Our visible-light spectrophotometer takes 22 mm round and 50 mm rectangular cells straight into its sample well, but most customers also use standard 10 mm square cuvettes.
We need a drop-in cuvette adapter, packed with every instrument and sold as a spare.

1. Volume is 5,000 a year. Aim for 4 euros each, with tooling spread over five years.
2. The cuvette is 12.5 x 12.5 x 45 mm outside, with its window centre 8.5 mm above its base. At least 8 mm must stand clear for gripping.
3. The well can't be altered and has nothing to latch to. It is a slot 12.8 mm wide (12.65 to 13) and 53.5 long, widened to 25.4 round in the middle. At the top is a recess 53.5 x 43, corners R14.5, 3 deep, its ledge 32.7 above the floor. An index mark is at one end.
4. The beam runs along the slot's centre plane, 6 mm across and 9.7 above the floor. A sister model's is 2.5 across, at 16.2. Both must pass clear.
5. The clear faces stand within 1 degree of square to the beam, and the cuvette's centre within 0.5 mm of its axis. Put back, a cuvette returns within 0.1 mm across the beam.
6. Cuvettes are changed with one hand, under 1 N, without lifting the adapter. The cuvette must find its place when set down 0.5 mm off.
7. The adapter goes in and out by hand under 5 N. It bears a 20 N squeeze wherever it is gripped, and a 10 N push on the cuvette.
8. No gap over 1 mm stays open to room light around it.
9. It weighs 20 g at most and stands no more than 30 mm above the deck, under the dust cover.
10. It works at 0 to 50 °C, is splashed with water and reagents, and is rinsed in mild soap or wiped with 70% ethanol. Spills must not collect in it.
11. We assemble instruments and run a small machine shop. Suppliers cover sheet metal, turning, springs, castings, rubber, plastics moulding and printing.

# The design

## What the brief comes down to

The adapter is a passive block with two fits: outside to a plain well, inside to a cuvette. Three needs pull against each other:

- The cuvette must return within 0.1 mm, so something has to press it to one side.
- That pressure makes friction, which tries to lift the adapter at every change.
- The adapter may weigh only 20 g, and the well offers no latch.

I take x along the beam and z up from the well's floor. Friction is taken as 0.3 throughout.

## Layouts weighed

| Choice | Option | At the brief's limits | Result |
|---|---|---|---|
| Cuvette across the beam | Plain close socket | With 0.5 degree of draft a side, 12.65 mm at the seat becomes 12.80 at the beam: 0.3 mm of play | Misses 0.1 mm |
| | Spring against fixed ribs | No play | Chosen |
| Spring | Separate steel leaf | A second part, a fixing step, and a crevice for reagents | Loses on cost |
| | Tongue in the socket's wall | Same piece | Chosen |
| Staying in the well | Weight | 0.43 N of drag needs 44 g | Over 20 g |
| | Sprung legs | 1.9 N of friction | Chosen |
| Grip | Handle over the top | Blocks the cuvette | Loses |
| | Two upright tabs | Leaves the socket open | Chosen |

## One place across the beam

Two narrow ribs on the near wall, 7 mm apart, are the datum. A tongue in the far wall presses the cuvette's frosted side onto them.

The tongue is 7 mm wide at the top and 1 thick, with its crest 15.9 below the root. At E = 2,300 MPa, 3EI/L³ gives about 1 N/mm. It narrows downward, so I take 0.9. The cuvette bends it 0.6 mm, which gives 0.54 N. Root stress is 0.54 x 15.9 / 1.15 = 7.5 MPa. With 0.2 mm of scatter the force runs from 0.36 to 0.72 N.

Along the beam, four corner lands guide the cuvette. They start 5.3 mm from the axis, outside the 10 mm chamber, so they touch only the edges of the clear faces. They stand 12.65 apart at the seat and 13.17 apart 30 mm higher. The most the cuvette can lean is (12.91 − 12.5) / 30, or 0.8 degree. Their inner steps slope at 20 degrees so that a twisted cuvette can't drop behind them.

The guides open in a steep bevel that catches a cuvette up to 1 mm off centre.

## Staying put while cuvettes come and go

The narrow ends of the body enter the slot. Near pads and both pairs of shoulders measure 6.3 mm from the axis, so a 12.65 slot still accepts them. Loose in a 13 mm slot, the body would have 0.4 mm of play. I therefore free two legs in the far wall, each 9.5 wide and 1.2 to 1.4 thick, with a round bead at the foot. The slot bends them in by 0.6 mm and seats the near pads on its other wall.

A rigidly clamped leg would give about 4 N/mm. The thin wall above it gives too, so I take 2.7, to be measured on first mouldings. Friction is then 2 x 0.3 x 2 x 1.62 = 1.9 N, six times the cuvette's usual drag of 0.32 N.

In the worst case the legs bend only 0.3 mm and have relaxed to half their force. They hold 0.49 N, plus 0.14 N of weight, against 0.43 N from the strongest tongue. It holds, but narrowly.

The middle is 25 round in the well's 25.4, which places the socket along the beam.

## Two beams and a floor

The seat is a floor 1.2 thick, flush with the body's lower edge. This puts the cuvette's window centre at 9.7 mm, on the main beam. A push on the cuvette passes through the floor into the well, so the seat needs no bending strength.

The end slots and the windows in the socket's cross walls reach 17.8 mm. The sister model's beam tops out at 17.45. The windows are 8.2 mm wide at the main beam's centre.

Openings at the windows and a notch in the near wall's foot drain the seat.

## Fingers and room light

The flange is 52.5 x 42 x 2.5 mm and leaves 0.5 mm around it in the recess. Its underside is at 33 mm, 0.3 above the ledge, so only the foot stops the adapter.

The tabs stand 24.7 mm above the flange. The cuvette's top is at 10.7, so the grip ribs lie above it, from 13 to 22. Each tab is curved, hollow side outward for a fingertip, and 2.8 thick at the root. A 20 N pinch at the tip gives 494 N·mm on a section of about 17 mm³, or 29 MPa. The 1 mm root radius raises that to about 38. ABS yields near 40.

A raised arrow points to the instrument's index mark. The near flat also carries an upright fin, which locates nothing.

## Material and process

Milling would take several set-ups to reach the socket, tongue and legs, which 4 euros won't pay for. Printed nylon is porous and takes up coloured reagents. At 25,000 pieces over five years, one injection mould suits.

Acetal is the better spring, but it shrinks about 2%, or 0.25 mm across the socket. ABS shrinks about 0.6%, or 0.08 mm, and is easier to hold to size. Carbon black makes it opaque.

| Piece or area | Material | Process | What it asks of the shape |
|---|---|---|---|
| Adapter, whole | Black ABS | Injection moulding, pulled along z | Body cored from below; parting at the flange's underside |
| Flange top, tabs, socket | same | Fixed half | 1 degree on tabs and socket walls, 0.5 on guides |
| Tunnels, end slots, leg slits | same | Moving half | All open at the bottom |
| Windows | same | Moving half, shutting on the socket's core | 3 degrees on the shut-off faces |
| Long sides, beads, tongue's back, grip ribs | same | One slide a side | Pads stay plumb; the flange's underside rises 0.5 degree outward |

The gate is on the flange's rim at the end away from the arrow.

## Bought parts and order of work

There are no bought parts. Mould, cool without load on the tabs, trim the gate, and check the beam path for flash. Then gauge the socket, and the body in a master well. In use the adapter goes into the well first and the cuvette into the adapter, both from above.

## Check against the brief

| Target | Verdict |
|---|---|
| 5,000 a year | Met: one mould |
| 4 euros | Not costed; one piece, no bought springs and no assembly serve it. The mould with its slides and 25,000 pieces must be quoted within 100,000 euros |
| 8 mm of cuvette clear | Met: 10.7 mm. Finger room beside the frosted faces is only about 8 mm, less than most fingertips; to be tested with the tabs moved to the flange's ends |
| Fit in the well | To be tested in a master well: the narrowest slot leaves only 0.05 mm, so pads and shoulders must be held to that or made narrower |
| Both beams clear | Met: 0.35 mm to spare above the upper one |
| Within 1 degree | Not shown: 0.8 on nominal sizes; another 0.11 mm of play would use up the rest, and the 0.2 mm of scatter taken for the tongue would make it 1.2. The lands must stand closer or be held to size |
| Within 0.5 mm of the axis | Met on nominal sizes: 0.33 at the upper beam in a 13 mm slot, leaving 0.17 for moulding and cuvette, to be gauged |
| Return within 0.1 mm | To be tested; no play by layout |
| Cuvette under 1 N, adapter stays down | Force met by calculation: 0.5 N at most. Staying down is to be tested: with relaxed legs, 0.63 N holds against 0.43 N |
| Set down 0.5 mm off | Met: 1 mm |
| Adapter under 5 N | Met by calculation: about 3.5 N with the stiffest fit, as the beads pass the slot's rim. At a clamped leg's 4 N/mm it would be 5.2, so the measured rate decides |
| 20 N squeeze | Missed if the body is gripped: 20 N on one bead puts 280 N·mm on about 3 mm³ of leg, or 93 MPa. The legs need stops, which aren't in the model yet. Tabs to be tested: their root comes within a tenth of yield, and stress at the fin's root may reach yield locally when gripped at the top rib. The tabs need a larger root radius, and the fin can go |
| 10 N push | Met: carried by the well's floor |
| Light gap under 1 mm | Met: 0.8 with the adapter pushed to one side. At the slot's ends it opens straight down, and the mouth leaves 1.04 mm beside the cuvette, narrowing to 0.8 lower down, so stray light is to be tested |
| 20 g | Met: 14 g |
| 30 mm above the deck | Met: 24.5 mm |
| 0 to 50 °C, cleaning | To be tested: ethanol on legs under steady stress. Missed for ketones and chlorinated solvents, which attack ABS. Before the mould is cut the buyer must say whether these are among the reagents; if so, the adapter needs another plastic, soak-tested in all the reagents, with both fits, both springs and the tabs worked out anew. The model still has the fits, springs and tabs worked out for ABS |
| Spills drain | Met: floor openings and notch |

Three more weak spots stay open. A hard pinch with a cuvette in place slackens the tongue, by an estimated half of its bend; the flange must be stiffened there. The tongue has no stop, so a swab can overbend it; one must be added. Only the arrow sets the way round: reversed, the beam still passes, but the cuvette's small offset changes sides. The well offers nothing to key on, so the buyer must say whether the arrow is enough.

design.py (build123d, millimetres) builds the pieces and their assembly, and ends with product, the parts list, where each made piece names the folder of its shop programs. Its other words: bodies: what moves as one, the first standing still; order: each copy with the way it comes from, and how far; show: about six seconds of the product at work; part_of: the larger machine; limbs: a latch, tab or flap that bends as part of its piece; yearly: how many are made in a year; spec: the ratings, loads, sizes and flows of such a product.

FILE: design.py
from math import atan, degrees, radians, sqrt, tan

from build123d import *


# The beam runs along x, and the body stands on z = 0. Two slides form its long sides, which are plumb, and the grips.
FIT_DRAFT, DRAFT, SHUT_DRAFT = 0.5, 1, 3  # guides and deep cores; plain faces; the rim, the arrow and shut-offs

# The well's slot for the 12.5 wide cell: 12.65 to 13, as a standard cuvette holder; its middle is 25.4 round
WELL_W = 12.8

# Flange; its fine texture is not drawn
FLANGE_L, FLANGE_W, FLANGE_T, FLANGE_R, RIM_R = 52.5, 42, 2.5, 14, 0.4
ARROW_X, ARROW_R, ARROW_H = 22.3, 3.3, 0.3
GATE_W, GATE_H, GATE_STUB = 3, 1.4, 0.15

# Body
BODY_L, BODY_W, BODY_H, WALL, EDGE_R, LEAD_IN = 51.4, 11.9, 33, 1.2, 0.6, 0.5
MIDDLE_D, MIDDLE_W = 25, 17.4  # for the round cell, 22 inside and 24.6 outside
SHOULDER_L, PAD_X, PAD_L, PAD_R = 27.6, 20, 6.4, 1.2
PAD_W = WELL_W - 0.2  # pads and shoulders slide in the slot
FIN_X, FIN_T, FIN_Y, FIN_LEAD = 4.4, 1.2, 11.2, 1.2
SLOT_H, NOTCH_W, NOTCH_H, NOTCH_Y = 17.8, 3.2, 1.5, 4.5
INSIDE_R = 0.6
FLARE, FLARE_L = 3.3, 2.3  # the tunnels widen at the socket, to core out its corners

# The two far legs are springs: their beads press the near pads on the slot's wall, and friction holds the adapter down
LEG_X, LEG_L = 15.3, 20  # the slit that frees a leg
BEAD_Z, BEAD_R, BEAD_W = 3.8, 5, 3.6
LEG_PRELOAD, LEG_RATE = 0.6, 2.7  # mm, and N/mm at the bead
LEG_SCATTER = 0.3  # of the moulding and the slot together

# Socket: a sprung cuvette holder for the standard 12.5 x 12.5 x 45 cuvette
CUVETTE = 12.5
MOUTH, BEVEL, GUIDE_MOUTH, GUIDE_BEVEL, GUIDE_SUNK = 14, 0.9, 13.5, 0.5, 0.2
LAND_W, LAND_FLANK = 1.7, 20  # a land's step is sloped, so that a twisted cuvette can't drop behind it
RIB_X, RIB_R = 3.5, 0.3
GUIDE, GUIDE_H = 12.65, 30  # between the lands at the seat; height of the close fit, for 0.8 degrees of lean at most
SEAT = WALL  # the floor lies on the well's floor
CROSS_X = 8.2  # outer face of the socket's cross walls
WINDOW_W = 9.2  # at the foot, for a beam 8.5 or 15 above the seat; the cores shut on each other along its sides

# Spring tongue
TONGUE_W, ROOT_Z, SLIT = 7, 31.5, 1.5
TONGUE_T, TONGUE_TAPER, ROOT_R, SLIT_FLARE = 1, 1.5, 0.6, 22
CREST_Z, CREST_R, RAMP_L, LEAD_OUT = 15.6, 8, 10, 2.2  # its crest, and the lengths above and below it
PRELOAD, RATE = 0.6, 0.9  # a cuvette bends the crest aside by so many mm, against so many N/mm
SCATTER = 0.2  # of the moulding and the cuvette together

# Finger tabs
TAB_Y, TAB_ARC_R, TAB_W, TAB_T, TAB_H, TAB_TAPER = 15.7, 15.3, 17, 2.8, 24.7, 1.5
TAB_CORNER_R, TAB_EDGE_R, TAB_ROOT_R = 4, 0.8, 1
GRIPS, GRIP_Z, GRIP_PITCH, GRIP_ARC = 4, 13, 3, 50
GRIP_R, GRIP_H = 0.5, 0.2


def lean(height, angle):
    return height * tan(radians(angle))


def socket_half(z):
    return MOUTH / 2 - lean(THROAT - z, DRAFT)


TOP = BODY_H + FLANGE_T
THROAT, BODY_TOP = TOP - BEVEL, BODY_H + FLANGE_T / 2
TIP_Z, KNEE_Z = CREST_Z - LEAD_OUT, CREST_Z + RAMP_L
ROOT_Y, CREST_Y = socket_half(ROOT_Z), CUVETTE / 2 - lean(CREST_Z - SEAT, FIT_DRAFT) - PRELOAD
SILL_Y = CREST_Y - lean(CREST_Z - SEAT, FIT_DRAFT)
BEAD_Y = WELL_W - PAD_W / 2 + LEG_PRELOAD

# The slides begin at the body's corners; from there the flange's underside rises, as their draft
SLIDE_Y = (BODY_W - EDGE_R) / 2
UNDERSIDES = [Plane(origin=(0, side * SLIDE_Y, BODY_H)).rotated((side * FIT_DRAFT, 0, 0)) for side in (1, -1)]


def body():
    """The solid body: a round middle with flats for the well's widening, narrow ends and pads for its slot."""
    with BuildPart() as block:
        with BuildSketch(Plane.XZ):
            Trapezoid(BODY_L + 2 * lean(BODY_TOP, FIT_DRAFT), BODY_TOP, 90 + FIT_DRAFT, align=(Align.CENTER, Align.MIN))
        extrude(amount=BODY_W / 2, both=True)
        fillet(block.edges().group_by(Axis.Z)[1], EDGE_R)
        with BuildSketch() as middle:
            Circle(MIDDLE_D / 2)
            Rectangle(BODY_L, MIDDLE_W, mode=Mode.INTERSECT)
            fillet(middle.vertices().filter_by(lambda v: abs(v.Y) > BODY_W / 2), PAD_R)
        with BuildSketch():
            RectangleRounded(SHOULDER_L, PAD_W, PAD_R)
            with GridLocations(2 * PAD_X, 0, 2, 1):
                RectangleRounded(PAD_L, PAD_W / 2, PAD_R, align=(Align.CENTER, Align.MAX))
        extrude(amount=BODY_TOP)
        chamfer(block.edges().group_by(Axis.Z)[0], LEAD_IN)
    return block.part


def socket_room():
    """The square socket and its bevel, down to the seat."""
    with BuildPart() as room:
        with BuildSketch(Plane.XY.offset(THROAT)):
            Rectangle(MOUTH, MOUTH)
        extrude(amount=SEAT - THROAT, taper=DRAFT)
        for z, side in [(THROAT, MOUTH), (TOP, MOUTH + 2 * BEVEL)]:
            with BuildSketch(Plane.XY.offset(z)):
                Rectangle(side, side)
        loft()
    return room.part


def guide_levels(half):
    """Height and distance from the axis of a guide: the close fit, a ramp, a steep bevel, and its run-out in the mouth."""
    return [(SEAT, half), (SEAT + GUIDE_H, half + lean(GUIDE_H, FIT_DRAFT)), (THROAT, GUIDE_MOUTH / 2),
            (TOP - GUIDE_SUNK, GUIDE_MOUTH / 2 + GUIDE_BEVEL), (TOP - GUIDE_SUNK / 4, MOUTH / 2 + BEVEL)]


def guides():
    edge, corner = MOUTH / 2 - LAND_W, MOUTH / 2 + BEVEL
    with BuildPart() as guide:
        # Four lands touch the cuvette's edges, never its windows
        for z, half in guide_levels(GUIDE / 2):
            with BuildSketch(Plane.XY.offset(z)):
                Polygon((half, corner), (half, edge), (half + BEVEL, edge - lean(BEVEL, 90 - LAND_FLANK)), (half + BEVEL, corner), align=None)
        loft(ruled=True)
        mirror(about=Plane.XZ)
        # Two datum ribs, of round-crested V section, face the tongue
        for z, half in guide_levels(CUVETTE / 2):
            with BuildSketch(Plane.XY.offset(z)) as rib:
                with Locations((RIB_X, RIB_R - half)):
                    Triangle(a=WALL, b=WALL, c=WALL, align=(Align.CENTER, Align.MAX))
                fillet(rib.vertices().sort_by(Axis.Y)[-1], RIB_R)
        loft(ruled=True)
        mirror(about=Plane.YZ)
    return guide.part


def windows():
    # The beam's way through both cross walls, open below
    inner, outer = socket_half(SLOT_H), CROSS_X + WALL
    with BuildPart() as room:
        with BuildSketch(Plane.XZ):
            Polygon((inner - lean(SLOT_H, SHUT_DRAFT), 0), (outer, 0), (outer, SLOT_H), (inner, SLOT_H), align=None)
        extrude(amount=WINDOW_W, both=True)
        with BuildSketch():
            Rectangle(BODY_L, WINDOW_W)
        extrude(amount=SLOT_H, taper=SHUT_DRAFT, mode=Mode.INTERSECT)
        mirror(about=Plane.YZ)
    return room.part


def notch():
    """Drains the socket through the foot of the near wall."""
    with BuildPart() as room:
        with BuildSketch():
            with Locations((0, -MIDDLE_W / 2)):
                SlotOverall(MIDDLE_W - 2 * NOTCH_Y, NOTCH_W, rotation=90)
        extrude(amount=NOTCH_H, taper=SHUT_DRAFT)
    return room.part


def tongue_slab(thickness):
    """The tongue's face and what lies behind it: flush with the wall, a ramp to the round crest, then a lead-out.
    Bent by a cuvette, the lead-out leans away, so the mould's split line at its end touches nothing."""
    face = [(socket_half(BODY_H), BODY_H), (socket_half(KNEE_Z), KNEE_Z), (CREST_Y, CREST_Z), (SILL_Y - lean(SEAT, FIT_DRAFT), 0)]
    with BuildPart() as slab:
        with BuildSketch(Plane.YZ) as side:
            Polygon(*face, *[(y + thickness, z) for y, z in face[::-1]], align=None)
            fillet(side.vertices().filter_by_position(Axis.Y, CREST_Z - 1, KNEE_Z + 1), CREST_R)
        extrude(amount=MOUTH, both=True)
    return slab.part


def tongue_room():
    """The opening in the far wall in which the tongue hangs; it tapers with the tongue, and flares outward."""
    with BuildPart() as room:
        for y in (SILL_Y, MIDDLE_D / 2):
            width = TONGUE_W + 2 * SLIT + 2 * lean(y - ROOT_Y, SLIT_FLARE)
            with BuildSketch(Plane.XZ.offset(-y)):
                with Locations(Location((0, (ROOT_Z + SEAT) / 2), 180)):
                    Trapezoid(width, ROOT_Z - SEAT + 2 * lean(y - SILL_Y, DRAFT), 90 - TONGUE_TAPER)
        loft(ruled=True)
        fillet(room.edges().group_by(Axis.Y)[1], ROOT_R)
        add(tongue_slab(MIDDLE_D / 2), mode=Mode.INTERSECT)
    return room.part


def tongue():
    """Hangs under the flange; its crest presses the cuvette on the datum ribs."""
    with BuildPart() as leaf:
        with BuildSketch(Plane.XZ.offset(-SILL_Y)) as outline:
            with Locations(Location((0, BODY_H), 180)):
                Trapezoid(TONGUE_W, BODY_H - TIP_Z, 90 - TONGUE_TAPER, align=(Align.CENTER, Align.MIN))
            fillet(outline.vertices().group_by(Axis.Y)[0], WALL)
        extrude(amount=-MOUTH / 2, taper=DRAFT)
        add(tongue_slab(TONGUE_T), mode=Mode.INTERSECT)
    return leaf.part


def tab():
    """The finger tab on the +y side, hollow side outward, with its grip ribs."""
    axis = Axis((0, TAB_Y + TAB_ARC_R, TOP), (0, 0, 1))
    section = Plane(axis.position, x_dir=(0, -1, 0), z_dir=(-1, 0, 0))
    with BuildPart() as blade:
        with BuildSketch(section.rotated((0, 0, -90))):
            with Locations((TAB_ARC_R, 0)):
                Trapezoid(TAB_T, TAB_H + 1, 90 - DRAFT, align=(Align.CENTER, Align.MIN))
        revolve(axis=axis, revolution_arc=180)
        with BuildSketch(Plane.XZ) as outline:
            with Locations((0, TOP)):
                Trapezoid(TAB_W, TAB_H, 90 - TAB_TAPER, align=(Align.CENTER, Align.MIN))
            fillet(outline.vertices().group_by(Axis.Y)[-1], TAB_CORNER_R)
        extrude(amount=-FLANGE_W, mode=Mode.INTERSECT)
        fillet([e for e in blade.faces().filter_by(GeomType.CONE).edges() if e.center().Z > TOP + 1], TAB_EDGE_R)
        for k in range(GRIPS):
            z = GRIP_Z + k * GRIP_PITCH
            with BuildPart() as grip:
                with BuildSketch(section.rotated((0, 0, -GRIP_ARC / 2))):
                    with Locations((TAB_ARC_R - TAB_T / 2 + lean(z, DRAFT) + GRIP_R - GRIP_H, z)):
                        Circle(GRIP_R)
                revolve(axis=axis, revolution_arc=GRIP_ARC)
                fillet(grip.faces().filter_by(GeomType.PLANE).edges(), RIM_R)
    return blade.part


def locating_fin():
    """Reaches from the near flat toward the well's round wall; its foot is a lead-in. Only the arrow sets the way round."""
    wall_y = LEAD_IN - MIDDLE_W / 2
    proud = FIN_Y + wall_y
    with BuildPart() as fin:
        with BuildSketch() as plan:
            with Locations(Location((FIN_X, wall_y), 180)):
                Trapezoid(FIN_T + 2 * lean(proud, DRAFT), proud, 90 - DRAFT, align=(Align.CENTER, Align.MIN))
            fillet(plan.vertices().group_by(Axis.Y)[0], RIM_R)
        extrude(amount=BODY_TOP)
        split(bisect_by=Plane((0, wall_y, 0), z_dir=(0, FIN_LEAD, proud)))
    return fin.part


def beads():
    """One at the foot of each far leg; its round face is its lead-in."""
    with BuildPart() as bead:
        with BuildSketch(Plane.YZ):
            with Locations((BEAD_Y - BEAD_R, BEAD_Z)):
                Circle(BEAD_R)
        extrude(amount=BODY_L / 2, both=True)
        with BuildSketch(Plane.XZ.offset(-BODY_W / 2)):
            with GridLocations(2 * PAD_X, 0, 2, 1):
                Rectangle(BEAD_W, 4 * BEAD_R)
        extrude(amount=-BEAD_R, taper=SHUT_DRAFT, mode=Mode.INTERSECT)
    return bead.part


def tunnels():
    # Light tunnels from the ends to the socket, cored from below
    width = BODY_W - 2 * WALL
    with BuildPart() as room:
        with BuildSketch() as plan:
            side = [(CROSS_X, width / 2 + FLARE), (CROSS_X + FLARE_L, width / 2), (BODY_L / 2 - WALL, width / 2)]
            Polygon(*[(x, -y) for x, y in side], *side[::-1], align=None)
            fillet(plan.vertices(), INSIDE_R)
        extrude(amount=BODY_H, taper=FIT_DRAFT)
        fillet(room.edges().group_by(Axis.Z)[-1], INSIDE_R / 3)
        with BuildSketch(Plane.YZ.offset(BODY_L / 2)) as slot:
            Trapezoid(width, SLOT_H, 90 - FIT_DRAFT, align=(Align.CENTER, Align.MIN))
            fillet(slot.vertices().group_by(Axis.Y)[-1], INSIDE_R)
        extrude(amount=2 * WALL, both=True)
        # A round-ended slit frees the far leg
        with BuildSketch(Plane.XZ) as slit:
            with Locations((LEG_X, 0)):
                Trapezoid(SLIT + 2 * lean(LEG_L, FIT_DRAFT), LEG_L, 90 - FIT_DRAFT, align=(Align.CENTER, Align.MIN))
            fillet(slit.vertices().group_by(Axis.Y)[-1], INSIDE_R)
        extrude(amount=-PAD_W / 2)
        mirror(about=Plane.YZ)
    return room.part


def make_adapter():
    with BuildPart() as adapter:
        # Flange with its tabs, index arrow and gate scar
        with BuildSketch(Plane.XY.offset(BODY_H)):
            RectangleRounded(FLANGE_L, FLANGE_W, FLANGE_R)
        extrude(amount=FLANGE_T, taper=SHUT_DRAFT)
        fillet(adapter.edges().group_by(Axis.Z)[-1], RIM_R)
        for underside in UNDERSIDES:
            split(bisect_by=underside)
        with PolarLocations(0, 2):
            add(tab())
        deck = adapter.faces().filter_by(Plane.XY).filter_by_position(Axis.Z, THROAT, TOP + 1)[0]
        fillet(deck.inner_wires().edges(), TAB_ROOT_R)
        with BuildSketch(Plane.XY.offset(TOP)) as arrow:
            with Locations((ARROW_X, 0)):
                RegularPolygon(ARROW_R, 3)
            fillet(arrow.vertices(), RIM_R)
        extrude(amount=ARROW_H, taper=SHUT_DRAFT)
        with BuildSketch(Plane.XY.offset(BODY_H)):
            with Locations((-FLANGE_L / 2 - GATE_STUB, 0)):
                Rectangle(WALL, GATE_W, align=(Align.MIN, Align.CENTER))
        extrude(amount=GATE_H, taper=DRAFT)

        # Body, hollow toward both ends; the fin is rounded into the flange, where a pinch pulls on it
        add([body(), locating_fin(), beads()])
        fin_root = adapter.edges().filter_by_position(Axis.Z, BODY_H, BODY_TOP).filter_by_position(Axis.Y, -FIN_Y - 1, -MIDDLE_W / 2 - 1)
        fillet(fin_root.filter_by_position(Axis.X, 0, 2 * FIN_X), INSIDE_R)
        add(tunnels(), mode=Mode.SUBTRACT)

        # Socket, and the tongue with its root rounded
        add(socket_room(), mode=Mode.SUBTRACT)
        add(guides())
        add([windows(), notch(), tongue_room()], mode=Mode.SUBTRACT)
        add(tongue())
        root = adapter.edges(Select.NEW).filter_by_position(Axis.Z, ROOT_Z, ROOT_Z + ROOT_R)
        fillet(root.filter_by_position(Axis.Y, ROOT_Y + ROOT_R / 2, MIDDLE_W), ROOT_R)
    return adapter.part


if __name__ == "__main__":
    assembly = Compound(children=[
        Location() * make_adapter(),  # Adapter-1
    ])

# Forces, N: the cuvette and the adapter each rub on two sides
FRICTION, WEIGHT, CUVETTE_WEIGHT = 0.3, 0.14, 0.06
DRAG = 2 * FRICTION * PRELOAD * RATE  # of the cuvette on the adapter
HOLD = 2 * FRICTION * 2 * LEG_PRELOAD * LEG_RATE  # of the well on the adapter: six times the drag
RAMP_PEAK = 1.15  # on a ramp, just before its crest

STROKE, CREST = TOP - SEAT, CREST_Z - SEAT  # of the cuvette's base above the seat
TOUCH = CREST + RAMP_L * PRELOAD / (socket_half(KNEE_Z) - CREST_Y)
BEAD_IN = BODY_H - BEAD_Z  # of the adapter's foot above the well's floor
BEAD_TOUCH = BEAD_IN + sqrt(2 * BEAD_R * LEG_PRELOAD)
BEND, MOST_BEND = (round(degrees(atan(way / (ROOT_Z - CREST_Z))), 2) for way in (PRELOAD, PRELOAD + SCATTER))
LEG_BEND, MOST_LEG_BEND = (round(degrees(atan(way / (SLOT_H - BEAD_Z))), 2) for way in (LEG_PRELOAD, LEG_PRELOAD + LEG_SCATTER))
PINCH = [0, -TAB_Y, TOP + GRIP_Z + GRIP_PITCH]
TONGUE_BOX = [[-(TONGUE_W + SLIT) / 2, SILL_Y - 0.5, TIP_Z - 0.5], [(TONGUE_W + SLIT) / 2, MIDDLE_D / 2, ROOT_Z - ROOT_R]]
LEGS = {"left leg": (-FLANGE_L / 2, -LEG_X), "right leg": (LEG_X, FLANGE_L / 2)}

product = {
    "name": "10 mm cuvette adapter for a spectrophotometer",
    "yearly": 5000,
    "part_of": "spectrophotometer",
    "pieces": {"Adapter": {"folder": "adapter", "material": "ABS", "finish": "black plastic"}},
    "bodies": {"adapter": ["Adapter-1"]},
    # The ranges are what cuvettes and the well's slot cause; tongue and legs are bending leaves
    "limbs": [{"name": "tongue", "of": "Adapter-1", "box": TONGUE_BOX,
               "at": [0, ROOT_Y + TONGUE_T / 2, ROOT_Z], "axis": [1, 0, 0], "range": [0, MOST_BEND]},
              *[{"name": name, "of": "Adapter-1", "box": [[x0, BODY_W / 4, -0.5], [x1, BEAD_Y + 0.5, SLOT_H - INSIDE_R]],
                 "at": [(x0 + x1) / 2, (BODY_W - WALL) / 2, SLOT_H], "axis": [-1, 0, 0], "range": [0, MOST_LEG_BEND]}
                for name, (x0, x1) in LEGS.items()]],
    "order": [{"put": ["Adapter-1"]}],
    "show": [{"move": move, "seconds": 1.5} for move in
             (dict.fromkeys(LEGS, LEG_BEND), {"tongue": BEND}, {"tongue": 0}, dict.fromkeys(LEGS, 0))],
    "spec": {
        "size": [FLANGE_L, FLANGE_W, TOP + TAB_H], "grams": 14,
        "mates": [["Adapter-1", "cuvette holder"]],
        # Only the cuvette holds the sample; the adapter is just splashed and wiped
        "wetted": ["Adapter-1"], "meets": ["water", "ethanol"], "range_c": [0, 50],
        # Rated pinch, and push on the seat
        "loads": [{"on": "Adapter-1", "newtons": 20, "way": [0, 1, 0], "at": PINCH},
                  {"on": "Adapter-1", "newtons": 10, "way": [0, 0, -1], "at": [0, 0, SEAT]}],
        # Cuvettes are changed with one hand: the legs hold the adapter in the well
        "acts": [
            {"act": "lift", "mate": "bench", "from": 0, "to": BODY_H, "grip": "Adapter-1", "at": PINCH,
             "by": [], "curve": [[0, WEIGHT], [BODY_H, WEIGHT]], "source": "worked"},
            {"act": "adapter into well", "mate": "spectrophotometer sample well", "from": BODY_H, "to": 0, "grip": "Adapter-1", "at": PINCH,
             "by": list(LEGS), "source": "worked",
             "curve": [[BODY_H, -WEIGHT], [BEAD_TOUCH, -WEIGHT], [BEAD_IN + 1, RAMP_PEAK * HOLD - WEIGHT], [BEAD_IN, HOLD - WEIGHT], [0, HOLD - WEIGHT]]},
            {"act": "cuvette in", "mate": "cuvette", "from": STROKE, "to": 0, "by": ["tongue"], "source": "worked",
             "curve": [[STROKE, -CUVETTE_WEIGHT], [TOUCH, -CUVETTE_WEIGHT], [CREST + 0.5, RAMP_PEAK * DRAG - CUVETTE_WEIGHT],
                       [CREST, DRAG - CUVETTE_WEIGHT], [0, DRAG - CUVETTE_WEIGHT]]},
            {"act": "cuvette out", "mate": "cuvette", "from": 0, "to": STROKE, "by": ["tongue"], "source": "worked",
             "curve": [[0, DRAG + CUVETTE_WEIGHT], [CREST, DRAG + CUVETTE_WEIGHT], [TOUCH, CUVETTE_WEIGHT], [STROKE, CUVETTE_WEIGHT]]},
            {"act": "adapter out of well", "mate": "spectrophotometer sample well", "from": 0, "to": BODY_H, "grip": "Adapter-1", "at": PINCH,
             "by": list(LEGS), "source": "worked",
             "curve": [[0, HOLD + WEIGHT], [BEAD_IN, HOLD + WEIGHT], [BEAD_IN + 1, WEIGHT + HOLD / 2], [BEAD_TOUCH, WEIGHT], [BODY_H, WEIGHT]]},
        ],
    },
}
